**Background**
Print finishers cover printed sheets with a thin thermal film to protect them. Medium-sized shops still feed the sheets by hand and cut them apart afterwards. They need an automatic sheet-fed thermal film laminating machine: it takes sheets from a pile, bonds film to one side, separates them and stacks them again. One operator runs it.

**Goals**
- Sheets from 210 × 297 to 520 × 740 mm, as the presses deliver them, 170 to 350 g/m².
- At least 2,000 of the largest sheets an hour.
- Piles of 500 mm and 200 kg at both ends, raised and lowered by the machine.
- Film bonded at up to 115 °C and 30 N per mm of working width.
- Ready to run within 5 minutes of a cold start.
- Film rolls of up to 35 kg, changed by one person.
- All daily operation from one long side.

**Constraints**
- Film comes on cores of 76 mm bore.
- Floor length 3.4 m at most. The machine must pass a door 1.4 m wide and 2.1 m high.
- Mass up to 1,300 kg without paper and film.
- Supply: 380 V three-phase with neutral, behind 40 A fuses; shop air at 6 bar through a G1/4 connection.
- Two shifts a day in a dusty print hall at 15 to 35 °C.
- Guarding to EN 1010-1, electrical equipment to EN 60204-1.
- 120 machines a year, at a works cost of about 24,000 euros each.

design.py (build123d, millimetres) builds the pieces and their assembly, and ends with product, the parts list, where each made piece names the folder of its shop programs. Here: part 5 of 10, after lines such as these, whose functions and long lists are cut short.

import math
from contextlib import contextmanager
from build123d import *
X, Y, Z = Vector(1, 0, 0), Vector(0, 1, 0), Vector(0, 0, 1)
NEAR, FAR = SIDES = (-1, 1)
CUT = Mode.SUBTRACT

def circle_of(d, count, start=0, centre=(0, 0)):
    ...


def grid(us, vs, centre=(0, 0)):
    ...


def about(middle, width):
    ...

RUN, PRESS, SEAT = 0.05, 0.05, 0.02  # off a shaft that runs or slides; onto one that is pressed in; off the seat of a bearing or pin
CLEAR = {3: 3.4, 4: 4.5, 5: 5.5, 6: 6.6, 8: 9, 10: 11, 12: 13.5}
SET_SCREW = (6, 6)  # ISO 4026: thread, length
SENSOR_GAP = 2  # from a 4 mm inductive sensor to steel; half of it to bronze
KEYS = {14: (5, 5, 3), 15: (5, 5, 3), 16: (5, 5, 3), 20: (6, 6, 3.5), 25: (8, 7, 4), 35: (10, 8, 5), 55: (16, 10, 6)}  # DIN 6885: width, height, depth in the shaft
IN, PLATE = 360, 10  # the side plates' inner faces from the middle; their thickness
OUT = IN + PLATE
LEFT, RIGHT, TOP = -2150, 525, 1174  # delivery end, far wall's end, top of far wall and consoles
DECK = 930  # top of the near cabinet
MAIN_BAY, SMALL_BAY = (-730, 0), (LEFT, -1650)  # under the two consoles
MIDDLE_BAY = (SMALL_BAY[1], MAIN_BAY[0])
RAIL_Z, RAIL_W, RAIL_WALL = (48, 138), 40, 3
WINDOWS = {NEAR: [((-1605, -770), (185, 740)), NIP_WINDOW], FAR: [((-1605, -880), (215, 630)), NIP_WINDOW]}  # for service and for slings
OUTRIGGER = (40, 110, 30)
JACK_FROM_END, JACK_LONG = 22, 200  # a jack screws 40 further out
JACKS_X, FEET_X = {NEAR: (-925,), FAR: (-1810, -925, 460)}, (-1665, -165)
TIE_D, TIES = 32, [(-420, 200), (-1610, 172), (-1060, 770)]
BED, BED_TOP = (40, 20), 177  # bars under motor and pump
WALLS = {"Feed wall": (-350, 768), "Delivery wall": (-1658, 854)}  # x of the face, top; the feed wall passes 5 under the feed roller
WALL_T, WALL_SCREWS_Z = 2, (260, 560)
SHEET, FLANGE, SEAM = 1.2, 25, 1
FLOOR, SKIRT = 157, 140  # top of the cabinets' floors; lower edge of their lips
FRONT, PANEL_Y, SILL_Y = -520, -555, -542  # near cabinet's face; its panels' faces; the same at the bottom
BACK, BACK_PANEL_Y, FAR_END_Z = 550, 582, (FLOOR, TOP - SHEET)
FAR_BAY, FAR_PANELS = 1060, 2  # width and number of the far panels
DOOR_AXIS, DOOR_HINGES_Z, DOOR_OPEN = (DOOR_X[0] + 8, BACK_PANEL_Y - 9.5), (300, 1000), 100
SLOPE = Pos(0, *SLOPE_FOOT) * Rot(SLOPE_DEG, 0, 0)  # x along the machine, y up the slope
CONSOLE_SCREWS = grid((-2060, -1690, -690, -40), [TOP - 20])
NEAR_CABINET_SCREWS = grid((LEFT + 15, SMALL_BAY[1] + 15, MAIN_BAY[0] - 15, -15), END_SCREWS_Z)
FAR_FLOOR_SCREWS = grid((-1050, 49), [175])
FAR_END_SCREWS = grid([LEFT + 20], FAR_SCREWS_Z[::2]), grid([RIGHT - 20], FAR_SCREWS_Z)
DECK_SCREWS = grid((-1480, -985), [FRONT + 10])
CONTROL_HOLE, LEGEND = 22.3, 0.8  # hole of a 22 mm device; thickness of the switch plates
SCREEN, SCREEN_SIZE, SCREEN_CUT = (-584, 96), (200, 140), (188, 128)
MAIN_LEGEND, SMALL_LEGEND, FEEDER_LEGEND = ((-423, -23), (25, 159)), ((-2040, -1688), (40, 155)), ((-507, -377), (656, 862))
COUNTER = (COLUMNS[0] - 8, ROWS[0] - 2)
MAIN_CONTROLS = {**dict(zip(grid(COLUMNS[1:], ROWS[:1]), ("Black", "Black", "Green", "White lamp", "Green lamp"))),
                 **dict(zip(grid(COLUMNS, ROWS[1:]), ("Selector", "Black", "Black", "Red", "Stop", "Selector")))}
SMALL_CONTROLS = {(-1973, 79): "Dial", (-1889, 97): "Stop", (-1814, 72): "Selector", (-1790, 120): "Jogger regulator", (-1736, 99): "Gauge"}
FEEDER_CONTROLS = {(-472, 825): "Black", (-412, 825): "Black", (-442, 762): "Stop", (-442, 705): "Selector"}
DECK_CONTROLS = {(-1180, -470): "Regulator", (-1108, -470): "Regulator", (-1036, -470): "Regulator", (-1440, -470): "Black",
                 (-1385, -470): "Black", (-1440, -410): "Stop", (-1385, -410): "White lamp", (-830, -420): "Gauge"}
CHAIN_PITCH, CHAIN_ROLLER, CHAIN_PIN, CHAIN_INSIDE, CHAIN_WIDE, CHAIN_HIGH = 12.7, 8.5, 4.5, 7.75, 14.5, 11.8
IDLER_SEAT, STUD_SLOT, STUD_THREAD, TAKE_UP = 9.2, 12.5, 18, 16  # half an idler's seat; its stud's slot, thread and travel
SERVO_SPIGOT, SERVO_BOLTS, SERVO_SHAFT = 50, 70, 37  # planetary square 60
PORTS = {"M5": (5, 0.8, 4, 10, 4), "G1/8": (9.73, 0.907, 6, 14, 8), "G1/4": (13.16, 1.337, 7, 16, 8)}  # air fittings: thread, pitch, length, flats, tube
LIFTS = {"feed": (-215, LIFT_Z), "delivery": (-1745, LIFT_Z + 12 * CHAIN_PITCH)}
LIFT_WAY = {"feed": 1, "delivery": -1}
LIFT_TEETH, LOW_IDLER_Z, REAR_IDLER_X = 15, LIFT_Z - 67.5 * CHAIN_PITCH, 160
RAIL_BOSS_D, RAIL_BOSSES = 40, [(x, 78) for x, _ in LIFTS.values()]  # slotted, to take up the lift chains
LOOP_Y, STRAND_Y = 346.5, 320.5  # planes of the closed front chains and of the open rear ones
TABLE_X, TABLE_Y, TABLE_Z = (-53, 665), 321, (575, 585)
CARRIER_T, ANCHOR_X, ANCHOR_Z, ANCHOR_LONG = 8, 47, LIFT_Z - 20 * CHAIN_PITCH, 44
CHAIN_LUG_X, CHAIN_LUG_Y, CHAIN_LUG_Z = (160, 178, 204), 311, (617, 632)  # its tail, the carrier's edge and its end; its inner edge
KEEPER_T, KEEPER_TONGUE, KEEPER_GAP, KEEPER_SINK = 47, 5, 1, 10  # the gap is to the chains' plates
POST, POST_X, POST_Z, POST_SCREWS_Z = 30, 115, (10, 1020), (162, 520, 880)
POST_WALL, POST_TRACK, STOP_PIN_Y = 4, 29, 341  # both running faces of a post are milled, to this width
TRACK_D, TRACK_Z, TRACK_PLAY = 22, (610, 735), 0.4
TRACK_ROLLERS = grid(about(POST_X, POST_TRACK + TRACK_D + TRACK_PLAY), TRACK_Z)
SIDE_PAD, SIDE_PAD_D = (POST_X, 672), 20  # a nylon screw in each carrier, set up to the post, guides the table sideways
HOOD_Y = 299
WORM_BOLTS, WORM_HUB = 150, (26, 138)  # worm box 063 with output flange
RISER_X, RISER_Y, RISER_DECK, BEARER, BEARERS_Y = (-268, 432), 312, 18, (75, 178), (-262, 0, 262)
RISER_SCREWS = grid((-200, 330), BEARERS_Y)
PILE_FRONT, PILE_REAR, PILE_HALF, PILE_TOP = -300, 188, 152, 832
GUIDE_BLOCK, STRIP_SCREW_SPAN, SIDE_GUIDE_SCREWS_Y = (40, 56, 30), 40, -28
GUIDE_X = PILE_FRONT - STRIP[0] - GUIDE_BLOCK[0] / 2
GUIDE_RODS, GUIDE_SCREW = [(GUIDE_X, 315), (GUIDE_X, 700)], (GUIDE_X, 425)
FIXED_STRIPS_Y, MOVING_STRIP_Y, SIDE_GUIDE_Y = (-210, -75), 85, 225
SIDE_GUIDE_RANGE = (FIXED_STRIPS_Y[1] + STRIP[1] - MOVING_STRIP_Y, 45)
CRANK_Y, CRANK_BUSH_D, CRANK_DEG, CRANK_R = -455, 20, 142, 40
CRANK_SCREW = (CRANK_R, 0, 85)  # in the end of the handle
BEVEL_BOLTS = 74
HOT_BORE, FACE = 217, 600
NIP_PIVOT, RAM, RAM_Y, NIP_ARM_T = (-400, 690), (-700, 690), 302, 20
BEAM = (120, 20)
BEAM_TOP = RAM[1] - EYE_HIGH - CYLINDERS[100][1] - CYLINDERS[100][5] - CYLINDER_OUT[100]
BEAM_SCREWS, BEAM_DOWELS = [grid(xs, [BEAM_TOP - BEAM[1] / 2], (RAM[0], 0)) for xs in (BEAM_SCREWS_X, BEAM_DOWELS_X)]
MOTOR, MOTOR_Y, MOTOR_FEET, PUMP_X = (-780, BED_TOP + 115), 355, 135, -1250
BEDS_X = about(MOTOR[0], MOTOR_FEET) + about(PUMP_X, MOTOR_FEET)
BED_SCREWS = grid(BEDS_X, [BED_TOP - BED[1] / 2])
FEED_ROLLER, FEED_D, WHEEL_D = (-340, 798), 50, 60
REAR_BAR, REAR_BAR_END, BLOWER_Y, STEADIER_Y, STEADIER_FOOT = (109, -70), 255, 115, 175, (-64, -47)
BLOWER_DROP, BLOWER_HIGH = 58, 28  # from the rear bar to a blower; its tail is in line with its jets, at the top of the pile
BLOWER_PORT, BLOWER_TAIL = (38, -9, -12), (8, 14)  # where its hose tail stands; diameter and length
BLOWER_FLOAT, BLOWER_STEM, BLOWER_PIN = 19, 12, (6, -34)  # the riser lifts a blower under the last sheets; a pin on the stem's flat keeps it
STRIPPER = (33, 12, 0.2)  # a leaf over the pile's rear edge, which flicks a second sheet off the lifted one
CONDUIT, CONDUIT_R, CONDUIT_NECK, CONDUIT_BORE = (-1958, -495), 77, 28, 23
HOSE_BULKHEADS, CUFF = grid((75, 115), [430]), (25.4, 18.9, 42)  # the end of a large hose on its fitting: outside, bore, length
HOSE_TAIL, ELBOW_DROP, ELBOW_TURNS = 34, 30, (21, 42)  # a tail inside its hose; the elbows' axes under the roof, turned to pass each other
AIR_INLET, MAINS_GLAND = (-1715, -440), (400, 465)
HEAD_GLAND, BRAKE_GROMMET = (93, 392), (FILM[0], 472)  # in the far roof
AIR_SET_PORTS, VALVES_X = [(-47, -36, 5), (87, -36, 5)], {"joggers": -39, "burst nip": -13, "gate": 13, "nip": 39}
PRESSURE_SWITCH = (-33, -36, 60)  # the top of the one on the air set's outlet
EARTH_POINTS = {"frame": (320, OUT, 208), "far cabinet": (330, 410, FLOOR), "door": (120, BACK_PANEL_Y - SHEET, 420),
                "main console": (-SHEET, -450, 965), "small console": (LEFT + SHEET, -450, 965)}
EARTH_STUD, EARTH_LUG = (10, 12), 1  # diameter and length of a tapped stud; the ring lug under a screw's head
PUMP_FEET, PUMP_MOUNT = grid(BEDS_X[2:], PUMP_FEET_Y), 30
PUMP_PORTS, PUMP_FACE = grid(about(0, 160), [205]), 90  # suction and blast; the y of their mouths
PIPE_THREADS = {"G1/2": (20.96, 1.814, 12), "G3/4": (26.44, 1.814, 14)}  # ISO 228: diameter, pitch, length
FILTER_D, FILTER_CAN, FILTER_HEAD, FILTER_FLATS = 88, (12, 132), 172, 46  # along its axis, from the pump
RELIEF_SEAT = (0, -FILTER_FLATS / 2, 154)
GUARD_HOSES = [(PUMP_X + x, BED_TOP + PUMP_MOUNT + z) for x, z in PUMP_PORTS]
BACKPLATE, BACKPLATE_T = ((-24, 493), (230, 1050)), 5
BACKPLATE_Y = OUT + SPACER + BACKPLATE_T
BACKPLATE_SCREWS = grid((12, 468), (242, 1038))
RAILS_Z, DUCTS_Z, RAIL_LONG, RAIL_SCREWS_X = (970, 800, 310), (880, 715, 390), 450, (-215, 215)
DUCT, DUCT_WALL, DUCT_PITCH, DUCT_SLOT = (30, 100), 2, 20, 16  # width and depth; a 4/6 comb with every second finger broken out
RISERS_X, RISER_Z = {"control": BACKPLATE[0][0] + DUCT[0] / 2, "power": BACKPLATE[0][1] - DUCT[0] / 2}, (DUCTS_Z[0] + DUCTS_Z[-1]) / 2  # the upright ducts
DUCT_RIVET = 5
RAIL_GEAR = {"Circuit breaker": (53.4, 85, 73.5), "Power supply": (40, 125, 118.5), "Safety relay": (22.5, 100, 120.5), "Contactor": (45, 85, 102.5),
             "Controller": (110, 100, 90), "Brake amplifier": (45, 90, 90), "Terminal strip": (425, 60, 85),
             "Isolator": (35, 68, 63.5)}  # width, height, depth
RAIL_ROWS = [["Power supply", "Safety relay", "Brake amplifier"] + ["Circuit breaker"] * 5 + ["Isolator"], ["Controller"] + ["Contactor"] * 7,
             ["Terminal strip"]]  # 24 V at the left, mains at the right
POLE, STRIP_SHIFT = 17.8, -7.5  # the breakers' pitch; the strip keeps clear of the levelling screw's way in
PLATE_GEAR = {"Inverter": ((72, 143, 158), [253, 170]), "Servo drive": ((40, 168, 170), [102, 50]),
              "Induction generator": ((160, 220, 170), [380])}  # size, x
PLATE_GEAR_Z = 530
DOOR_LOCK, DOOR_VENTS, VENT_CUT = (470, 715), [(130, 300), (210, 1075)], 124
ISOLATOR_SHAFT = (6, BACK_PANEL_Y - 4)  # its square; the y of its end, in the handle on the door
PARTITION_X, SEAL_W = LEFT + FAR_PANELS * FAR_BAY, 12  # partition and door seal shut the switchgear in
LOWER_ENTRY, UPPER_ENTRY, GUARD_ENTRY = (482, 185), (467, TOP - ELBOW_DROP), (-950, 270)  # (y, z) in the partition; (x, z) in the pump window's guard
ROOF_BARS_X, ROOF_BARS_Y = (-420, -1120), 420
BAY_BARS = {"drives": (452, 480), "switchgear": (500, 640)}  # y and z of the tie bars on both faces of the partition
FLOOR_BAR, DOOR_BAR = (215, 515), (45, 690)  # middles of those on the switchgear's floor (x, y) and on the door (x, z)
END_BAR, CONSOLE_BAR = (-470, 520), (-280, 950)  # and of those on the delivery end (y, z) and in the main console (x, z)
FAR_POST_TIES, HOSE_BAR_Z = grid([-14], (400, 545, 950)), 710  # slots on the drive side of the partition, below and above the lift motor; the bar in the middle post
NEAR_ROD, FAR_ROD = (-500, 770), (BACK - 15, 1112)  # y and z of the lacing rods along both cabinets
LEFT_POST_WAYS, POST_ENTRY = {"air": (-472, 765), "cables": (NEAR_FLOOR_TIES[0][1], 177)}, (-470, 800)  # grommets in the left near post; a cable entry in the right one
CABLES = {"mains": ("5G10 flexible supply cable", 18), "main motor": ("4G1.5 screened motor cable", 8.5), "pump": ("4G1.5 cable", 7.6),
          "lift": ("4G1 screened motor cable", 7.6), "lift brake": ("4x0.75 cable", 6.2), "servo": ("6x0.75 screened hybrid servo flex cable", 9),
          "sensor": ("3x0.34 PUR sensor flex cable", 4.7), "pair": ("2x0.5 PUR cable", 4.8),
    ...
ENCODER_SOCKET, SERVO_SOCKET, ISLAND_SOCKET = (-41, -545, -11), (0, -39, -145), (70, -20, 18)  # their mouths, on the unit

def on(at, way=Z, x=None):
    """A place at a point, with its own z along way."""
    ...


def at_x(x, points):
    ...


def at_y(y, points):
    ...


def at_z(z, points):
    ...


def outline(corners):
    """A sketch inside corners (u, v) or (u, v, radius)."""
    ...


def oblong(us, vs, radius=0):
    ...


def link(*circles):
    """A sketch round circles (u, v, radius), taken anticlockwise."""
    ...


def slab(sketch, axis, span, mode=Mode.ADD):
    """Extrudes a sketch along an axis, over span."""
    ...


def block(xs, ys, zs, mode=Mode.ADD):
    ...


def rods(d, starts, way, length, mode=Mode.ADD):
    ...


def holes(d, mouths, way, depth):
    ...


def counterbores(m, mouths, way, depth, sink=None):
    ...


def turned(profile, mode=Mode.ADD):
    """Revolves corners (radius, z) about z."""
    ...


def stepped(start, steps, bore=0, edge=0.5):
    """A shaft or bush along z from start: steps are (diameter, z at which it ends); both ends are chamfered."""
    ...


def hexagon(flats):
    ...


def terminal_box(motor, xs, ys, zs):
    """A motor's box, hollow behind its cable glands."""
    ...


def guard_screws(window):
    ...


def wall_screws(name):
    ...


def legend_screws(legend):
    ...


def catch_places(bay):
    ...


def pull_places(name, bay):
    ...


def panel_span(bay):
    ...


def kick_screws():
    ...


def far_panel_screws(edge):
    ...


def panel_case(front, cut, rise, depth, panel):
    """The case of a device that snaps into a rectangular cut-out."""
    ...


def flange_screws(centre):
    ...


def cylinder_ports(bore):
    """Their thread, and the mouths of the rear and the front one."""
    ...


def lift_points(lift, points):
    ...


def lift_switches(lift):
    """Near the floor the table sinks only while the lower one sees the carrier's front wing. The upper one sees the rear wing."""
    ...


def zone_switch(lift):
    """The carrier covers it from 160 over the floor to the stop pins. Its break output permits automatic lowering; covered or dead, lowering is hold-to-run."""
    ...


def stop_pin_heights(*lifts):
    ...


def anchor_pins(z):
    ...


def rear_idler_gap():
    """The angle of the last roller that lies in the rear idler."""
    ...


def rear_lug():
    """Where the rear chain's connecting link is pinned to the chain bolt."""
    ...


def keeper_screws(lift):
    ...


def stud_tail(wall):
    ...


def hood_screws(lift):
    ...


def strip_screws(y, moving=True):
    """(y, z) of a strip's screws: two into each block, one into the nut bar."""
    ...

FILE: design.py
def make_blower_stem():
    """Its origin is the blower's top."""
    x, z = BLOWER_PIN[0] - CHAIN_PIN / 2 - 0.15, BLOWER_DROP + BLOWER_PIN[1] + CHAIN_PIN / 2
    with BuildPart() as stem:
        stepped(STRIPPER[2], [(BLOWER_STEM - RUN, z + 4)])
        block((x, BLOWER_STEM), about(0, BLOWER_STEM), (z - CHAIN_PIN - BLOWER_FLOAT, z), CUT)
        holes(5, [(0, 0, STRIPPER[2])], Z, 14)
    return stem.part


def make_sheet_stripper():
    reach, width, t = STRIPPER
    with BuildPart() as leaf:
        slab(link((0, 0, width / 2), (width / 2 - reach, 0, width / 2)), "z", (0, t))
        holes(CLEAR[5], [(0, 0, 0)], Z, t)
    return leaf.part


def make_blower():
    """It hangs under its holder and blows through three jets into the pile's rear edge."""
    with BuildPart() as blower:
        slab(outline([(-23, -BLOWER_HIGH, 2), (10, -BLOWER_HIGH, 2), (10, -21, 4.5), (38, -21, 2), (38, 0, 2), (-23, 0, 2)]), "y", about(0, 30))
        counterbores(5, [(0, 0, -BLOWER_HIGH)], Z, BLOWER_HIGH, BLOWER_HIGH - 15)
        rods(BLOWER_TAIL[0], [BLOWER_PORT], X, BLOWER_TAIL[1])
        holes(5, [Vector(BLOWER_PORT) + X * BLOWER_TAIL[1]], -X, BLOWER_TAIL[1] + 57)
        holes(2, at_x(-23, grid([0], (-2.5, 0, 2.5), BLOWER_PORT[1:])), X, 6)
    return blower.part


def make_steadier_arm():
    with BuildPart() as arm:
        slab(link((0, 0, 15), (*STEADIER_FOOT, 7)), "y", about(0, 8))
        slab(oblong(about(0, 32), (-16, 16), 5), "y", about(0, 24))
        fillet([edge for edge in arm.edges().filter_by(Axis.Y) if edge.is_interior], 4.5)
        holes(12, [(0, -12, 0)], Y, 24)
        holes(6, [(0, 0, 0)], Z, 16)
        holes(5, at_y(-4, [STEADIER_FOOT]), Y, 8)
    return arm.part


def make_steadier_pad():
    with BuildPart() as pad:
        slab(oblong(about(0, 34), about(0, 30), 3), "z", (0, 14))
        counterbores(5, [(0, 0, 14)], -Z, 14)
    return pad.part


# ---- Services: pump, air and switchgear


def make_pump_mount():
    with BuildPart() as mount:
        stepped(-16, [(8, 0), (40, PUMP_MOUNT)])
        holes(8, [(0, 0, PUMP_MOUNT)], -Z, 10)
    return mount.part


def make_feeder_pump():
    with BuildPart() as pump:
        block(about(0, 170), about(0, 260), (0, 8))
        block(about(0, 90), (-130, 130), (0, 60))
        slab(oblong(about(0, 220), (40, 235), 25), "y", about(0, 2 * PUMP_FACE))
        rods(118, [(0, -150, 125)], Y, 300)
        rods(178, [(0, -125, 125)], -Y, 190)
        terminal_box("Feeder pump", about(0, 100), (-270, -170), (200, 262))
        holes(PIPE_THREADS["G3/4"][0], at_y(PUMP_FACE, PUMP_PORTS), -Y, 18)
        holes(18, at_y(PUMP_FACE, PUMP_PORTS), -Y, 50)
        holes(CLEAR[8], [(x - PUMP_X, y, 0) for x, y in PUMP_FEET], Z, 8)
    return pump.part


def make_pump_filter():
    """One keeps paper dust from the vanes, the other the vanes' dust from the sheets."""
    (d, _, long), (foot, top) = PIPE_THREADS["G3/4"], FILTER_CAN
    with BuildPart() as case:
        stepped(-long, [(d, foot), (FILTER_D - 6, top - 14), (FILTER_D, top), (19, FILTER_HEAD + HOSE_TAIL)])
        slab(hexagon(36), "z", (0, foot))
        slab(hexagon(FILTER_FLATS), "z", (top, FILTER_HEAD))
        holes(FILTER_D - 9, [(0, 0, foot + 2)], Z, top - foot - 4)
        stepped(foot, [(60, top)], bore=56, edge=0)
        rods(60, [(0, 0, top - 16)], Z, 2)
        holes(62, [(0, 0, top - 14)], Z, 12)
        with Locations((0, 0, (foot + top - 14) / 2)):
            with PolarLocations(29, 12):
                Box(6, 8, top - foot - 30, mode=CUT)
        holes(18, [(0, 0, -long)], Z, long + foot + 2)
        holes(18, [(0, 0, top - 2)], Z, FILTER_HEAD - top - 2)
        holes(14, [(0, 0, top)], Z, FILTER_HEAD + HOSE_TAIL - top)
        holes(PIPE_THREADS["G1/2"][0], [RELIEF_SEAT], Y, FILTER_FLATS / 2)
    return case.part


def make_relief_valve():
    """It holds suction or blast to 0.6 bar while the rotary valve is shut."""
    d, _, long = PIPE_THREADS["G1/2"]
    with BuildPart() as valve:
        stepped(-long, [(d, 0), (26, 46), (14, 52), (28, 66)], edge=1)
        slab(hexagon(27), "z", (0, 10))
        holes(14, [(0, 0, -long)], Z, long + 12)
        holes(20, [(0, 0, 15)], Z, 28)
        for way in (X, Y):
            holes(8, [Z * 24 - way * 13], way, 26)
        holes(3, at_z(52, circle_of(29, 12)), Z, 14)
    return valve.part

def make_hose_bulkhead():
    """It goes in from below. The hose inside the cabinet is pushed onto the elbow's self-gripping tail."""
    drop = ELBOW_DROP
    with BuildPart() as fitting:
        stepped(-drop - 13, [(26, -SHEET), (22, 6), (19, 6 + HOSE_TAIL)])
        slab(hexagon(27), "z", (-SHEET - 6, -SHEET))
        rods(19, [(0, 0, -drop)], -X, 13 + HOSE_TAIL)
        holes(13, [(0, 0, -drop - 7)], Z, drop + 13 + HOSE_TAIL)
        holes(13, [(0, 0, -drop)], -X, 13 + HOSE_TAIL)
    return fitting.part


def make_hose_clip():
    band = CUFF[0] + 1.6
    with BuildPart() as clip:
        rods(band, [(0, 0, -6)], Z, 12)
        slab(oblong((-band / 2 - 8, 3 - band / 2), about(0, 10), 3), "x", about(0, 14))
        slab(Pos(-band / 2 - 4, 0) * hexagon(7), "x", (7, 13))
        holes(CUFF[1], [(0, 0, -6)], Z, 12)
    return clip.part


def make_mains_gland():
    """It snaps into a 32 mm hole, and its dome nut squeezes the seal onto the cable. A second one takes the head's cables through the roof."""
    bore = CABLES["mains"][1]
    with BuildPart() as gland:
        turned([(bore / 2, -9), (15.4, -9), (16.5, -SHEET), (15.95, -SHEET), (15.95, 0), (20, 0), (20, 28, 7), (bore / 2, 28)])
    return gland.part


def make_grommet(hole, bore):
    with BuildPart() as grommet:
        stepped(-SHEET - 2, [(hole + 3, -SHEET), (hole, 0), (hole + 4.5, 2)], bore)
    return grommet.part


def make_earth_stud():
    d, long = EARTH_STUD
    with BuildPart() as stud:
        stepped(0, [(d, long)], edge=0)
        holes(6, [(0, 0, long)], -Z, long - 2)
    return stud.part


def make_air_inlet():
    with BuildPart() as fitting:
        stepped(-16, [(22, 0), (14, 24)], bore=6)
        slab(hexagon(27), "z", (0, 6))
        holes(PORTS["G1/4"][0], [(0, 0, -16)], Z, 13)  # G1/4 port
        holes(8, [(0, 0, 24)], -Z, 18)
    return fitting.part


def make_air_set():
    outlet, inlet = AIR_SET_PORTS
    with BuildPart() as unit:
        block(about(0, 80), (-3, 0), (0, 72))
        block((outlet[0], inlet[0]), (-60, -3), (-15, 25))
        rods(36, at_z(-15, grid(about(0, 50), [-36])), -Z, 85)
        rods(30, [(0, -42, 25)], Z, 26)
        rods(22, [PRESSURE_SWITCH], -Z, 35)
        rods(38, [(0, -60, 5)], -Y, 14)  # its gauge
        slab(oblong(about(67, 10), (-58, -14), 4), "z", (25, 47))  # the dump valve's handle, with its padlock eye
        holes(7, [(62, -50, 38)], X, 10)
        holes(CLEAR[5], at_y(0, grid(about(0, 60), [62])), -Y, 3)
        holes(6, [outlet], X, inlet[0] - outlet[0])
        for mouth, way in ((outlet, X), (inlet, -X)):
            holes(8, [mouth], way, 16)
    return unit.part


def make_valve_island():
    with BuildPart() as island:
        block(about(0, 156), (-8, 0), about(0, 60))
        block(about(0, 116), (-28, 0), about(0, 60))
        with Locations(*[(x, -46, 20) for x in VALVES_X.values()]):
            Box(22, 36, 115)
        holes(CLEAR[5], at_y(0, grid(about(0, 140), [0])), -Y, 8)
        holes(8, [(0, -16, -30)], Z, 30)  # supply
        rods(12, [ISLAND_SOCKET], -X, 14)  # M12 socket
        for valve, x in VALVES_X.items():
            holes(4 if valve == "joggers" else 8, at_y(-64, grid([x], about(0, 24))), Y, 16)
    return island.part


def rail_screws(heights):
    return grid(RAIL_SCREWS_X, heights, (sum(BACKPLATE[0]) / 2, 0))


def rail_gear_x(row):
    """The middles of a rail's devices, which stand 1 apart."""
    widths, shift = [RAIL_GEAR[name][0] + 1 for name in row], STRIP_SHIFT * ("Terminal strip" in row)
    return [shift + (sum(BACKPLATE[0]) - sum(widths) + width - 1) / 2 + sum(widths[:k]) for k, width in enumerate(widths)]


def isolator_axis():
    return rail_gear_x(RAIL_ROWS[0])[-1], RAILS_Z[0]


def plate_gear_screws(name):
    (_, high, _), xs = PLATE_GEAR[name]
    return grid(xs, about(PLATE_GEAR_Z, high + 14))


def duct_rivets():
    return rail_screws(DUCTS_Z) + grid(RISERS_X.values(), [RISER_Z + along for along in RAIL_SCREWS_X])


def make_backplate():
    with BuildPart() as plate:
        slab(oblong(*BACKPLATE, 4), "y", (0, BACKPLATE_T))
        holes(CLEAR[6], at_y(0, BACKPLATE_SCREWS), Y, BACKPLATE_T)
        holes(DUCT_RIVET + 0.2, at_y(0, duct_rivets()), Y, BACKPLATE_T)
        holes(5, at_y(0, rail_screws(RAILS_Z) + [p for name in PLATE_GEAR for p in plate_gear_screws(name)]), Y, BACKPLATE_T)
    return plate.part


def make_din_rail():
    with BuildPart() as rail:
        slab(outline([(z, y * side) for side in SIDES for y, z in [(13.5, 0), (13.5, 6.5), (17.5, 6.5), (17.5, 7.5), (12.5, 7.5), (12.5, 1)][::side]]), "x", about(0, RAIL_LONG))
        holes(CLEAR[5], at_y(0, grid(RAIL_SCREWS_X, [0])), Y, 1)
    return rail.part


def make_cable_duct():
    """Three lie between the rows of devices, two stand at their ends."""
    (width, deep), xs = DUCT, about(0, BACKPLATE[0][1] - BACKPLATE[0][0] - 2 * DUCT[0])
    with BuildPart() as duct:
        block(xs, (0, deep), about(0, width))
        block(xs, (DUCT_WALL, deep), about(0, width - 2 * DUCT_WALL), CUT)
        with Locations(*[(DUCT_PITCH * (k + 0.5), deep, 0) for k in range(-11, 11)]):
            Box(DUCT_SLOT, 2 * deep - 20, width, mode=CUT)
        block(about(DUCTS_Z[1] - RISER_Z, width), (10, deep), about(0, width), CUT)  # fingers are broken out where the middle duct meets an upright one
        for x in RAIL_SCREWS_X:  # its push rivets snap in behind the backplate
            with Locations(on((x, 0, 0), -Y)):
                Cylinder(DUCT_RIVET / 2, BACKPLATE_T, align=(Align.CENTER, Align.CENTER, Align.MIN))
                with Locations((0, 0, BACKPLATE_T)):
                    Cone(DUCT_RIVET / 2 + 0.6, 1.5, 4, align=(Align.CENTER, Align.CENTER, Align.MIN))
    return duct.part


def make_rail_gear(name):
    width, high, deep = RAIL_GEAR[name]
    with BuildPart() as case:
        block(about(0, width), (4, 0.7 * deep), about(0, high))
        block(about(0, width), (4, deep), about(0, min(45, high - 20)))
        block(about(0, width), (4, 6.5), about(0, 34), CUT)  # its foot snaps over a TS 35 rail
        block(about(0, width), (6.5, 7.5), about(0, 35.1), CUT)
        if name == "Isolator":
            square, end = ISOLATOR_SHAFT
            block(about(0, square), (deep, end - BACKPLATE_Y), about(0, square))
    return case.part


def make_plate_gear(name):
    width, high, deep = PLATE_GEAR[name][0]
    with BuildPart() as case:
        block(about(0, width), (0, 3), about(0, high + 28))
        slab(oblong(about(0, width), about(0, high), 4), "y", (0, deep))
        holes(CLEAR[5], at_y(0, grid([0], about(0, high + 14))), Y, 3)
    return case.part


def make_door_vent(depth):
    with BuildPart() as vent:
        panel_case((148.5, 148.5), (VENT_CUT, VENT_CUT), 5, depth, SHEET)
        with Locations(*[(0, 14 * k - 49, 0) for k in range(8)]):
            Box(110, 7, 2 * depth + 2, mode=CUT)
    return vent.part


def make_isolator_handle():
    """It comes off the isolator's shaft as the door opens, so no mains cable runs to the door."""
    socket = about(0, ISOLATOR_SHAFT[0] + 0.6)
    with BuildPart() as handle:
        slab(oblong(about(0, 64), about(0, 64), 5), "z", (0, 5))
        turned([(0, -6), (8, -14), (10, -14), (11.6, -SHEET), (11, -SHEET), (11, 0), (25, 0), (25, 14, 1), (0, 14)])
        block(about(0, 3), (10, 12.8), (-3, 0))
        slab(oblong(about(0, 12), about(0, 56), 4), "z", (5, 30))
        block(socket, socket, (-14, 0), CUT)
    return handle.part


def make_door_lock():
    with BuildPart() as lock:
        stepped(-30, [(22, 0), (28, 4)], bore=12.1)
        holes(18.1, [(0, 0, 4)], -Z, 8)
    return lock.part


def make_door_lock_spindle():
    with BuildPart() as spindle:
        stepped(BACK - SHEET - 0.1 - BACK_PANEL_Y, [(18, -30.1), (12, -3.9), (18, -1)])
        block(about(0, 8), about(0, 8), (-1, 4))
        holes(6, [(0, 0, -22)], -Z, 12)
    return spindle.part


def make_door_lock_tongue():
    with BuildPart() as tongue:
        slab(link((0, 0, 10), (36, 0, 9)), "y", (-3, 0))
        holes(CLEAR[6], [(0, 0, 0)], -Y, 3)
    return tongue.part


# ==================== Fitting: places, bodies, joins and order ====================

PLACES, BODIES, JOINS, STEPS = {}, {"frame": []}, [], [[]]
BLOCKS, EARTHS, TIE_BARS, ENTRIES = {}, {}, {}, {}  # by where they are: contact blocks, what an earth lug lies on and its screw, tie bars, cable entries
BOARD_SCREWS = []  # of the drives; the backplate is wired on the bench once the last is in


def copies(name, places, body="frame", join=None):
    """Records copies of a piece and gives their names. join is (kind, the copy or copies that they are joined to)."""
    places, known = places if isinstance(places, list) else [places], PLACES.setdefault(name, [])
    names = [f"{name}-{len(known) + k + 1}" for k in range(len(places))]
    known += places
    BODIES.setdefault(body, []).extend(names)
    if join:
        kind, others = join[0], join[1] if isinstance(join[1], list) else [join[1]]
        JOINS.extend([names[k % len(names)], others[k % len(others)], kind] for k in range(max(len(names), len(others))))
    return names


def place_of(copy):
    name, _, number = copy.rpartition("-")
    return PLACES[name][int(number) - 1]


def first(name, body, index=0):
    """The name of a body's first copy of a piece."""
    return [copy for copy in BODIES[body] if copy.rpartition("-")[0] == name][index]


def direction(way):
    return [round(v, 5) + 0.0 for v in way]


def put(names, way=1, travel=60, **how):
    """Steps of the order. way is where the copies come from: a direction, or 1 or -1 for each copy's own z."""
    if "path" in how:
        how["path"] = [direction(move) for move in how["path"]]
    if how:
        STEPS[-1].append({"put": names, **how})
        return
    by_way = {}
    for name in names:
        by_way.setdefault(tuple(direction(way if isinstance(way, Vector) else place_of(name).z_axis.direction * way)), []).append(name)
    STEPS[-1].extend({"put": alike, "from": list(key), "travel": travel} for key, alike in by_way.items())


def fit(name, places, way=1, travel=60, body="frame", join=None, **how):
    names = copies(name, places, body, join)
    put(names, way, travel, **how)
    return names


def fit_unit(parts, place, way=1, travel=60, **how):
    """A bought unit that goes in as one: parts are {piece: body}."""
    names = [copies(name, place, body)[0] for name, body in parts.items()]
    put(names, way, travel, **how)
    return names


@contextmanager
def group(name, way=Z, travel=100, **how):
    """What is fitted inside is built aside, and then put in as one."""
    STEPS.append([])
    yield
    steps = STEPS.pop()
    STEPS[-1].append({"group": name, "steps": steps})
    put(["@" + name], way, travel, **how)


def screws(m, length, heads, way, body="frame", kind="Cap", within=Location(), sunk=0, out=None):
    """Screws whose heads bear at the points given and face way. out: their further moves, once they are clear of their holes."""
    places, travel = [within * on(head, way) for head in heads], length + sunk + 2
    how = {"path": [places[0].z_axis.direction * travel, *out]} if out else {}
    return fit(f"{kind} screw M{m}x{length}", places, travel=travel, body=body, **how)


def end_screws(m, length, points, side, kind="Cap"):
    """Screws through a side plate from outside."""
    return screws(m, length, at_y(side * OUT, points), Y * side, kind=kind)


def tab_screws(points, side, out=None, sheet=SHEET):
    """Screws through a sheet's flange into a side plate, from inside."""
    return screws(5, 10, at_y(side * (IN - sheet), points), Y * -side, kind="Button", out=out)


def clinch_nuts(m, seats, way, sheet, body="frame", within=Location()):
    return fit(f"Clinch nut M{m}", [within * on(seat, way) for seat in seats], travel=5, body=body, join=("press", sheet))


def lock_sensor(seat, body="frame"):
    """The nut of an M12 sensor. The seat's z points off the face that it bears on."""
    fit("Thin nut M12x1", seat, travel=30, body=body)


def push_in(name, bore, cylinder, toward, body="frame"):
    """Elbows or tees in both ports of a cylinder, with their first leg toward a direction of the cylinder's own."""
    fit(name, [cylinder * on(mouth, -X, toward) for mouth in cylinder_ports(bore)[1]], travel=10, body=body)


def key(d, length, place, body):
    """A key in the shaft whose axis is the place's z."""
    width, height, _ = KEYS[d]
    return fit(f"Key {width}x{height}x{length}", place * Pos(d / 2, 0, 0), place.x_axis.direction, height + 1, body)


def bearing(number, place, inner, outer, way=1, travel=60, shaft=None, seat=None):
    """A ball bearing whose rings belong to the bodies inner and outer, and are pressed on the shaft and into the seat."""
    rings = fit_unit({f"Bearing {number} inner ring": inner, f"Bearing {number} outer ring": outer}, place, way, travel)
    JOINS.extend([ring, other[0], "press"] for ring, other in zip(rings, (shaft, seat)) if other)
    return rings


def weld_side(side):
    word, end = ("Near", 0) if side == NEAR else ("Far", RIGHT)
    rail_y, arm_y = min(side * IN, side * (IN + RAIL_W)), side * (IN + RAIL_W + OUTRIGGER[1] / 2)
    rail = fit(f"{word} base rail", Pos(0, rail_y, 0))
    fit("Rail boss", [on(p, Y) for p in at_y(rail_y, RAIL_BOSSES)], join=("weld", rail))
    for x, way in ((LEFT, -X), (end - RAIL_WALL, X)):
        fit("Rail cap", Pos(x, rail_y, RAIL_Z[0]), way, join=("weld", rail))
    fit(f"{word} side plate", Pos(0, min(side * IN, side * OUT), 0), join=("weld", rail))
    fit("Outrigger", [Pos(x, arm_y, RAIL_Z[1]) for x in JACKS_X[side]], Y * side, join=("weld", rail))
    if side == NEAR:
        arms = fit("Outrigger", [Pos(x, arm_y, RAIL_Z[1]) * Rot(0, 0, 180) for x in FEET_X], -Y, join=("weld", rail))
        fit("Foot", [Pos(x, arm_y - 35, 0) * Rot(0, 0, turn) for x, turn in zip(FEET_X, (0, 180))], -Y, join=("weld", arms))
        fit("Foot gusset", Pos(FEET_X[0], arm_y - 45, 0), -Y, join=("weld", "Foot-1"))


def fit_jacks(side):
    y = side * (IN + RAIL_W + OUTRIGGER[1] / 2) + JACK_FROM_END - OUTRIGGER[1] / 2
    for name, z, way in (("Thin nut M20", RAIL_Z[1], [X * -50, Z * -100]), ("Levelling screw", JACK_LONG, [Z * (FLOOR + 2)])):
        fit(name, [Pos(x, y, z) for x in JACKS_X[side]], path=[*way, Y * side * 200])


def fit_ties():
    fit("Cross tie", [on(p, Y) for p in at_y(0, TIES)], -Y)
    fit("Bed bar", [Pos(x, 0, BED_TOP - BED[1] / 2) for x in BEDS_X], -Y)
    fit("Cylinder beam", Pos(RAM[0], 0, BEAM_TOP - BEAM[1] / 2), -Y)
    screw_ties(FAR)


def screw_ties(side):
    end_screws(12, 30, TIES + BED_SCREWS, side)
    end_screws(10, 25, BEAM_SCREWS, side)
    fit("Dowel 8x24", [on(p, Y * -side) for p in at_y(side * OUT, BEAM_DOWELS)], -1, 30, join=("press", "Cylinder beam-1"))


def fit_window_guards():
    for name, window in zip(("Pump window guard", "Nip window guard"), WINDOWS[FAR]):
        fit(name, Pos(0, OUT, 0), Y)
        screws(5, 10, at_y(OUT + SHEET, guard_screws(window)), Y, kind="Button")
    fit("Grommet", [on(p, Y) for p in at_y(OUT + SHEET, GUARD_HOSES)], join=("snap", "Pump window guard-1"))
    ENTRIES["guard"], = fit("Cable entry", on(*at_y(OUT + SHEET, [GUARD_ENTRY]), Y, -X), join=("snap", "Pump window guard-1"))


def earth(where, way, toward, metal, body="frame"):
    seat = on(EARTH_POINTS[where], way, toward)
    stud, = fit("Earth stud", seat, travel=20, body=body, join=("weld", metal))
    EARTHS[where] = stud, *screws(6, 10, [(0, 0, EARTH_STUD[1] + EARTH_LUG)], Z, body, "Button", seat)  # over the ring lug; the stud is masked against the powder


def tie_bar(name, place, metal, body="frame"):
    TIE_BARS[name], = fit("Tie bar", place, travel=20, body=body, join=("weld", metal))


def fit_walls():
    for (name, (x, _)), turn in zip(WALLS.items(), (0, 180)):
        fit(name, Pos(x, 0, 0) * Rot(0, 0, turn), -Y, 800)
        screws(6, 10, at_y(IN - WALL_T, wall_screws(name)), -Y, kind="Button")


CONTROL_HEADS = {"Black": "Black button", "Green": "Green button", "Red": "Red button", "White lamp": "White lamp lens",
                 "Green lamp": "Green lamp lens", "Dial": "Dial knob", "Stop": "Stop mushroom", "Selector": "Selector handle"}


def fit_controls(face, controls):
    """face: the front of a panel that is SHEET + LEGEND thick."""
    for point, kind in controls.items():
        front, back = face * Pos(*point), face * Pos(*point, -SHEET - LEGEND)
        if kind in ("Regulator", "Jogger regulator"):
            fit(kind, back, -1, 15)
            fit("Regulator knob", front, travel=15)
        elif kind == "Gauge":
            fit("Gauge", front, travel=30)
            fit("Panel nut", back * Rot(180, 0, 0), travel=25)
        else:
            fit_unit({"Control bezel": "frame", CONTROL_HEADS[kind]: "frame"}, front, travel=20)
            BLOCKS[point], = fit("Contact block", back, -1, 30)


def fit_switch_plate(name, face, legend, controls):
    fit(name, face)
    fit("Plate screw", [face * Pos(*p, LEGEND) for p in legend_screws(legend)], travel=12)
    fit_controls(face * Pos(0, 0, LEGEND), controls)


def weld_cheeks(name, skin, span, body="frame"):
    return [fit(name, Pos(x, 0, 0), way, body=body, join=("weld", skin))[0] for x, way in ((span[0], -X), (span[1] - SHEET, X))]


def fit_near_cabinet():
    with group("near cabinet", -Y, 300):
        floor = fit("Near floor", Pos())
        feeder_end = fit("Feeder end", Pos(), join=("weld", floor))
        posts = [fit(name, Pos(x, 0, 0), join=("weld", floor))[0] for name, x in zip(("Left post", "Right post"), MIDDLE_BAY)]
        rod = fit("Lacing rod", on((LEFT + SHEET, *NEAR_ROD), X), -X, MAIN_BAY[0] - LEFT + 20, join=("weld", posts + feeder_end))
        delivery_end = fit("Delivery end", Pos(LEFT, 0, 0), -X, join=("weld", floor + rod))
        tie_bar("delivery end", on((LEFT + SHEET, *END_BAR), X, Z), delivery_end)
        rails = fit("Delivery catch rail", Pos(), join=("weld", delivery_end + posts[:1])), fit("Feeder catch rail", Pos(), join=("weld", feeder_end + posts[1:]))
        fit("Deck", Pos(0, 0, DECK), join=("weld", posts))
        for k, (post, rail, bay) in enumerate(zip(posts, rails, (SMALL_BAY, MAIN_BAY))):
            clinch_nuts(5, at_y(FRONT + SHEET, kick_screws()[2 * k:2 * k + 2]), Y, post)
            fit("Magnetic catch", [on(p, -Y) for p in at_y(FRONT, catch_places(bay))], join=("snap", rail))
        fit("Grommet", [on(p, -X) for p in at_x(MIDDLE_BAY[0], LEFT_POST_WAYS.values())], travel=20, join=("snap", posts[0]))
        ENTRIES["post"], = fit("Cable entry", on((MIDDLE_BAY[1], *POST_ENTRY), X, -Z), travel=20, join=("snap", posts[1]))
        fit_switch_plate("Feeder switch plate", Location(Plane.YZ), FEEDER_LEGEND, FEEDER_CONTROLS)
        fit_controls(Pos(0, 0, DECK + SHEET + LEGEND), DECK_CONTROLS)
        bulkheads("Air inlet", [Pos(*AIR_INLET, FLOOR)])
        fit("Conduit", Pos(*CONDUIT, FLOOR - SHEET), -Z, join=("snap", floor))
    for k, toward in enumerate((1, 1, -1, -1)):
        screws(6, 10, at_y(-OUT - SHEET, NEAR_CABINET_SCREWS[2 * k:2 * k + 2]), -Y, kind="Button", out=[Y * -90, X * toward * 70, Y * -100])
    fit_jacks(NEAR)


def fit_consoles():
    for word, bay, legend, controls in (("Main", MAIN_BAY, MAIN_LEGEND, MAIN_CONTROLS), ("Small", SMALL_BAY, SMALL_LEGEND, SMALL_CONTROLS)):
        with group(f"{word.lower()} console", Z, 300):
            skin = fit(f"{word} console", Pos())
            cheeks = weld_cheeks("Console cheek", skin, bay)
            earth(f"{word.lower()} console", -X if word == "Main" else X, Z, cheeks[1:] if word == "Main" else cheeks[:1])
            if word == "Main":
                tie_bar("console", on((CONSOLE_BAR[0], FRONT + SHEET, CONSOLE_BAR[1]), Y, X), skin)
            clinch_nuts(5, at_y(-OUT - SHEET, [p for p in CONSOLE_SCREWS if bay[0] < p[0] < bay[1]]), -Y, skin)
            fit_switch_plate(f"{word} switch plate", SLOPE, legend, controls)
            if word == "Main":
                for case, glass, place in (("Touch panel", "Touch screen", Pos(*SCREEN)), ("Counter", "Counter window", Pos(*COUNTER, LEGEND))):
                    unit = fit_unit({case: "frame", glass: "frame"}, SLOPE * place, travel=70)
                    JOINS.extend([[*unit, "glue"], [unit[0], skin[0], "snap"]])
                JOINS.append(["Counter-1", "Main switch plate-1", "snap"])
    screws(5, 16, at_y(-IN, CONSOLE_SCREWS), Y, kind="Button")


def fit_near_panels():
    fit("Kick panel", Pos(0, FRONT, 0), -Y)
    screws(5, 10, at_y(FRONT - SHEET, kick_screws()), -Y, kind="Button")
    with group("middle panel", -Y):
        skin = fit("Middle panel", Pos())
        weld_cheeks("Middle cheek", skin, panel_span(MIDDLE_BAY))
        clinch_nuts(5, at_z(DECK - SHEET, DECK_SCREWS), -Z, skin)
    screws(5, 10, at_z(DECK + SHEET + LEGEND, DECK_SCREWS), Z, kind="Button")
    for name, bay in (("Feeder panel", MAIN_BAY), ("Delivery panel", SMALL_BAY)):
        with group(name.lower(), -Y):
            skin = fit(name, Pos(), body=name.lower())
            weld_cheeks("Panel cheek", skin, panel_span(bay), name.lower())
            fit("Recessed pull", [on(p, -Y) for p in at_y(PANEL_Y, pull_places(name, bay))], body=name.lower(), join=("snap", skin))


def fit_far_cabinet():
    with group("far cabinet", Y, 300):
        floor = fit("Far floor", Pos())
        tie_bar("floor", Pos(*FLOOR_BAR, FLOOR), floor)
        ends = fit("Far end", Pos(LEFT, 0, 0), Z, join=("weld", floor))
        earth("far cabinet", Z, X, floor)
        posts = fit("Far post", [Pos(LEFT + (k + 1) * FAR_BAY, BACK, FLOOR) for k in range(FAR_PANELS)], join=("weld", floor))
        tie_bar("hoses", on((LEFT + FAR_BAY, BACK - SHEET, HOSE_BAR_Z), -Y, Z), posts[0])
        partition = fit("Partition", Pos(PARTITION_X, 0, 0), -Y, 200, join=("weld", floor + posts[-1:]))
        fit("Lacing rod", on((LEFT + SHEET, *FAR_ROD), X), X, -LEFT, join=("weld", ends + posts))
        ends += fit("Far end", Pos(RIGHT, 0, sum(FAR_END_Z)) * Rot(0, 180, 0), Z, join=("weld", floor))
        roof = fit("Far roof", Pos(), join=("weld", ends + posts + partition))
        for k, x in enumerate(ROOF_BARS_X):
            tie_bar(f"roof {k + 1}", on((x, ROOF_BARS_Y, TOP - SHEET), -Z, X), roof)
        for x, way, (name, centre) in zip((PARTITION_X - SHEET, PARTITION_X), (-X, X), BAY_BARS.items()):
            tie_bar(name, on((x, *centre), way, Z), partition)
        for where, centre, side in (("lower", LOWER_ENTRY, 1), ("upper", UPPER_ENTRY, -1)):
            ENTRIES[where], = fit("Cable entry", on((PARTITION_X, *centre), X, Y * side), join=("snap", partition), path=[X * 10, Z * 100 * side, Y * -15, X * 90, Y * 200])
        clinch_nuts(5, at_z(TOP - SHEET, far_panel_screws("roof")), -Z, roof)
        fit("Hose bulkhead", [Pos(*p, TOP) * Rot(0, 0, -turn) for p, turn in zip(HOSE_BULKHEADS, ELBOW_TURNS)], -Z)
        fit("Panel nut", [Pos(*p, TOP) for p in HOSE_BULKHEADS])
        fit("Grommet", Pos(*BRAKE_GROMMET, TOP), join=("snap", roof))
        fit("Mains gland", on((*MAINS_GLAND, FLOOR - SHEET), -Z), join=("snap", floor))
        fit("Mains gland", Pos(*HEAD_GLAND, TOP), join=("snap", roof))
    for points, toward in zip(FAR_END_SCREWS, (1, -1)):
        screws(6, 10, at_y(OUT + SHEET, points), Y, kind="Button", out=[Y * 90, Z * 120, X * toward * 25, Y * 150])
    screws(6, 10, at_y(OUT + SHEET, FAR_FLOOR_SCREWS), Y, kind="Button", out=[Z * 20, Y * 250])
    fit_jacks(FAR)


def hang_door():
    with group("door", path=[X * -22, Y * 100]):
        door = fit("Door", Pos(), body="door")
        fit("Far cheek", Pos(RIGHT - SHEET, 0, 0), X, body="door", join=("weld", door))
        for z in DOOR_HINGES_Z:
            leaf, knuckle = fit_unit({"Hinge leaf": "frame", "Hinge knuckle": "door"}, Pos(*DOOR_AXIS, z), -Y)
            JOINS.extend([[leaf, f"Far post-{FAR_PANELS}", "weld"], [knuckle, door[0], "weld"]])
        dress_door(door)
    fit("Isolator handle", on_door(isolator_axis()), body="door", join=("snap", door))


def fit_far_panels():
    for k in range(FAR_PANELS):
        bay = (LEFT + k * FAR_BAY, LEFT + (k + 1) * FAR_BAY)
        with group(f"far panel {k + 1}", Y):
            skin = fit("Far panel", Pos(bay[0], 0, 0))
            weld_cheeks("Far cheek", skin, panel_span(bay))
            clinch_nuts(5, at_z(FLOOR + SHEET, far_panel_screws("floor")[2 * k:2 * k + 2]), Z, skin)
            fit("Recessed pull", [on(p, Y, -X) for p in at_y(BACK_PANEL_Y, pull_places("Feeder panel", bay))], join=("snap", skin))
    screws(5, 10, at_z(TOP + SHEET, far_panel_screws("roof")), Z, kind="Button")
    screws(5, 10, at_z(FLOOR - SHEET, far_panel_screws("floor")), -Z, kind="Button")


def set_screw(hub, z, shaft, body="frame", sunk=6):
    """It stands along the hub's own y, at its height z, with its tip on a shaft of that diameter."""
    return screws(*SET_SCREW, [(0, shaft / 2 + SET_SCREW[1], z)], Y, body, "Set", hub, sunk - 2)


def flange_bearing(centre, side, body):
    place = on((centre[0], side * OUT, centre[1]), Y * side, Z if centre == FEED_ROLLER else X)
    fit_unit({"Flange bearing": "frame", "Flange bearing ring": body}, place, travel=160)
    screws(10, 20, at_y(side * (OUT + 12), flange_screws(centre)), Y * side)
    set_screw(place, 29.5, 20, body)


def flanged_bush(centre, side, name="Flanged bush"):
    fit(name, on((centre[0], side * OUT, centre[1]), Y * side), join=("press", "Near side plate-1" if side == NEAR else "Far side plate-1"))


def sprocket(name, centre, y, bore, body, way=Y, keyed=True, comes_from=Y):
    place = on((centre[0], y, centre[1]), way)
    if keyed:
        key(bore, 25, place * Pos(0, 0, 10), body)
    fit(name, place, comes_from, 110, body)
    set_screw(place, 14, bore, body, 13)


def gear_servo(place, base, body, turn=0):
    """turn: of the case about its shaft, which brings the socket to the cable's side."""
    put(copies("Gear servo", place * Rot(0, 0, turn), base) + copies("Gear servo shaft", place, body), -1, 45)
    for x, y in circle_of(SERVO_BOLTS, 4, 45):
        screws(5, 16, [(x, y, -6)], -Z, base, "Button", place, out=[place.x_axis.direction * 2 * x])


def lift_frame(lift):
    return Pos(LIFTS[lift][0], 0, 0) * Rot(0, 0, 90 - 90 * LIFT_WAY[lift])


def fit_lift_shafts():
    for lift, (x, z) in LIFTS.items():
        body, axis = f"{lift} lift shaft", on((x, 0, z), Y, X * LIFT_WAY[lift])
        with group(body, -Y, 200):
            fit(body.capitalize(), axis, body=body)
            for side in SIDES:
                place = on((x, side * LOOP_Y, z), Y * side, X * LIFT_WAY[lift])
                key(25, 28, place * Pos(0, 0, (STRAND_Y - LOOP_Y) / 2), body)
                fit("Lift sprocket", place, travel=210, body=body)
                set_screw(place, -13, 25, body, sunk=10)


def idler(stud, centre, wall, lane, body, through=PLATE, gap=X, wheel="Idler sprocket", **how):
    """wall and lane: the y of the face that the stud stands on, and of the chain. gap: the way that a tooth gap looks. how: the nut's way in."""
    way = Y * math.copysign(1, lane - wall)
    foot, place = [on((centre[0], y, centre[1]), way, gap) for y in (wall, lane)]
    fit(stud, foot, travel=stud_tail(through) + 5)
    fit("Flange nut M12", foot * on((0, 0, -through), -Z), travel=17, **how)
    fit(wheel, place, travel=25, body=body)
    screws(8, 20, [(0, 0, IDLER_SEAT)], Z, kind="Washer", within=place)


def fit_keeper(lift, side, **how):
    fit("Chain keeper", Pos(0, side * (IN - KEEPER_T / 2), LIFTS[lift][1]) * lift_frame(lift), Y * -side, **how)
    screws(6, 45, at_y(side * (IN - KEEPER_T + KEEPER_SINK), keeper_screws(lift)), Y * -side, sunk=KEEPER_SINK)

def fit_lift(lift):
    frame, (x, z), body = lift_frame(lift), LIFTS[lift], f"{lift} pile"
    shaft, motor, hub = f"{lift} lift shaft", on((x, OUT, z), Y), on((x, OUT, z), Y, X * LIFT_WAY[lift])
    flange_bearing((x, z), NEAR, shaft)
    switches = lift_switches(lift) + zone_switch(lift)
    fit("Proximity switch", [on(p, Y) for p in at_y(TABLE_Y + CARRIER_T + SENSOR_GAP, switches)])
    for seat in at_y(IN, switches):
        lock_sensor(on(seat, -Y))
    fit("Lift shaft spacer", on((x, 0, z), Y), travel=170, body=shaft)
    key(25, 80, hub * Pos(0, 0, sum(WORM_HUB) / 2), shaft)
    put(copies("Lift motor", motor) + copies("Lift motor hub", hub, shaft), Y, 150)
    for head in at_y(IN, circle_of(WORM_BOLTS, 4, 45, (x, z))):
        screws(10, 25, [head], -Y, kind="Countersunk", sunk=40)
    fit("Shaft washer", motor * Pos(0, 0, WORM_HUB[1]), body=shaft)
    screws(8, 16, [(0, 0, WORM_HUB[1] + 3)], Z, shaft, "Button", motor)
    (post_x, _), rear = lift_points(lift, [(POST_X, 0), (REAR_IDLER_X, z)])
    outward = X * LIFT_WAY[lift]
    for side, word in zip(SIDES, ("near", "far")):
        with group(f"{word} {lift} post", path=[Y * -side * 20, Z * 1200]):
            post = fit("Lift post", Pos(post_x, side * IN, 0) * Rot(0, 0, 90 - 90 * side))
            fit("Dowel 10x90", [on((post_x - 45, side * STOP_PIN_Y, high), X) for high in stop_pin_heights(lift)], travel=65, join=("press", post))
        screws(8, 16, at_y(side * (IN - POST_WALL), grid([post_x], POST_SCREWS_Z)), Y * -side, kind="Button", sunk=POST)
        fit("Hood post", [on(p, Y * -side) for p in at_y(side * IN, hood_screws(lift))])
        idler("Low idler stud", (x, LOW_IDLER_Z), side * IN, side * LOOP_Y, f"{word} {lift} low idler", RAIL_W, -outward)
        idler("Rear idler stud", rear, side * IN, side * STRAND_Y, f"{word} {lift} rear idler", gap=outward + Z * math.tan(math.radians(rear_idler_gap())))
        fit(f"{lift.capitalize()} lift chain", Pos(0, side * LOOP_Y, z) * frame, in_place="wound")
    with group(f"{lift} table", X * LIFT_WAY[lift], 800):
        table = fit("Pile table", frame, body=body)
        carriers = [frame * Pos(0, side * (TABLE_Y + CARRIER_T / 2), 0) for side in SIDES]
        wings = fit("Table carrier", carriers, body=body, join=("weld", table))
        fit("Chain lug", [frame * Pos(0, 0, sum(CHAIN_LUG_Z) / 2) * Rot(90 - 90 * side, 0, 0) for side in SIDES], outward, body=body, join=("weld", wings))
        fit("Chain bolt", [frame * Pos(*at_y(side * STRAND_Y, [rear_lug()])) for side in SIDES], body=body)
    for side in SIDES:
        outer, wallward = side * (TABLE_Y + CARRIER_T), Y * side * LIFT_WAY[lift]
        below = [Z * -220, wallward * -60, outward * 800]
        seat = frame * on((0, outer, ANCHOR_Z), Y * side)
        anchor = fit("Chain anchor", seat, body=body, path=[outward * 16, *below])
        fit("Spring pin", [seat * Pos(*p, 5) for p in anchor_pins(0)], -1, 45, body, ("press", anchor))
        screws(8, 25, at_y(side * TABLE_Y, grid([ANCHOR_X], about(ANCHOR_Z, 28))), Y * -side, body, within=frame)
        fit("Track roller", [frame * on(p, Y * side) for p in at_y(outer, TRACK_ROLLERS)], body=body, path=[wallward * 9, *below])
        fit("Side pad", frame * on(*at_y(side * (IN - POST - TRACK_PLAY / 2 - SIDE_PAD_D), [SIDE_PAD]), Y * -side), travel=25, body=body)
    fit_keeper(lift, FAR, path=[Y * -80, outward * 19, Z * 300])
    for side in SIDES:
        fit("Rear lift chain", Pos(0, side * STRAND_Y, z) * frame, in_place="wound")


def fit_hoods():
    for lift in LIFTS:
        frame, word = lift_frame(lift), lift.capitalize()
        for side in SIDES:
            own = side * LIFT_WAY[lift]
            with group(f"{lift} hood {side + 2}", Z, 150):
                rim = fit(f"{word} hood rim", frame * Pos(0, own * (IN + HOOD_Y) / 2, 0))
                fit(f"{word} hood face", frame * Pos(0, own * (HOOD_Y + SHEET / 2), 0), Y * -side, join=("weld", rim))
            screws(5, 10, at_y(side * HOOD_Y, hood_screws(lift)), Y * -side, kind="Button")


def load_pile():
    top = TABLE_Z[1] + BEARER[1]
    with group("riser", X, 800):
        fit("Riser deck", Pos(0, 0, top), body="feed pile")
        fit("Riser bearer", [Pos(0, y, TABLE_Z[1]) for y in BEARERS_Y], -Z, body="feed pile", join=("rests", "Pile table-1"))
        fit("Wood screw", [Pos(p) for p in at_z(top + RISER_DECK, RISER_SCREWS)], body="feed pile")
    fit("Paper pile", Pos(), X, 800, "feed pile", ("rests", "Riser deck-1"))


def guide_strip(name, y, body, offset=0):
    """A strip on its two blocks, whose places it gives."""
    places = [on(p, -Y) for p in at_y(y + offset, GUIDE_RODS)]
    fit(name, Pos(PILE_FRONT, y, 0), X, body=body)
    fit("Guide block", places, -X, body=body)
    screws(5, 20, at_x(PILE_FRONT, strip_screws(y + offset, body != "frame")), X, body, "Countersunk")
    return places


def fit_pile_guides():
    x, z = GUIDE_SCREW
    fit("Cross bar", [on(p, Y) for p in at_y(0, GUIDE_RODS)], -Y)
    end_screws(8, 25, GUIDE_RODS, FAR)
    flanged_bush(GUIDE_SCREW, FAR, "Small flanged bush")
    collar = on((x, SIDE_GUIDE_Y + SIDE_GUIDE_SCREWS_Y + GUIDE_BLOCK[2] / 2 + SIDE_GUIDE_RANGE[1] + 12, GUIDE_RODS[1][1]), -Y)
    fit("Bar collar", collar, -Y, 700)
    set_screw(collar, 6, 20 - RUN)
    with group("side guide", -Y, 760):
        fit("Guide nut bar", on((x, 0, z), Y), body="side guide")
        guide_strip("Guide strip", MOVING_STRIP_Y, "side guide")
        guide_strip("Side guide", SIDE_GUIDE_Y, "side guide", SIDE_GUIDE_SCREWS_Y)
        fit("Guide screw", on((x, 0, z), Y), -1, 320, "guide screw")
    for y in FIXED_STRIPS_Y[::-1]:
        with group(f"front guide at {y}", -Y, 350):
            places = guide_strip("Guide strip", y, "frame")
        for place in places:
            set_screw(place, 0, 20 - RUN, sunk=14)


def fit_bevel_box():
    centre = (GUIDE_X, CRANK_Y, GUIDE_SCREW[1])
    end_screws(8, 25, GUIDE_RODS, NEAR)
    put(copies("Bevel box", Pos(centre)) + copies("Bevel hub", on(centre, X), "crank") + copies("Bevel hub", on(centre, Y), "guide screw"), -Y, 80)
    screws(6, 16, at_y(-OUT - 8, circle_of(BEVEL_BOLTS, 4, 45, GUIDE_SCREW)), -Y)
    set_screw(on(centre, Y), 41, 14 - RUN, "guide screw")


def fit_crank():
    axis = on((0, CRANK_Y, GUIDE_SCREW[1]), X)
    fit("Crank bush", axis, join=("snap", "Feeder end-1"))
    fit("Crank shaft", axis, travel=320, body="crank")
    set_screw(axis, GUIDE_X + 41, 14 - RUN, "crank")
    place = axis * Pos(0, 0, 30) * Rot(0, 0, CRANK_DEG)
    fit("Crank", place, body="crank")
    screws(8, 16, [CRANK_SCREW], Z, "crank", "Button", place, sunk=7)
    set_screw(place, 10, 14 - RUN, "crank", sunk=10)


def across(centre, side=FAR):
    """The place of a roller or shaft through (x, z): its own z runs from the middle toward that side."""
    return on((centre[0], 0, centre[1]), Y * side)


def covered_core(core, cover, place, body):
    steel = fit(core, place, body=body)
    fit(cover, place, travel=FACE + 10, body=body, join=("overmould", steel))
    return steel


def clamp_nip_pivot(side):
    fit("Axle washer", across(NIP_PIVOT, side) * Pos(0, 0, OUT))
    screws(12, 30, at_y(side * (OUT + 8), [NIP_PIVOT]), Y * side)
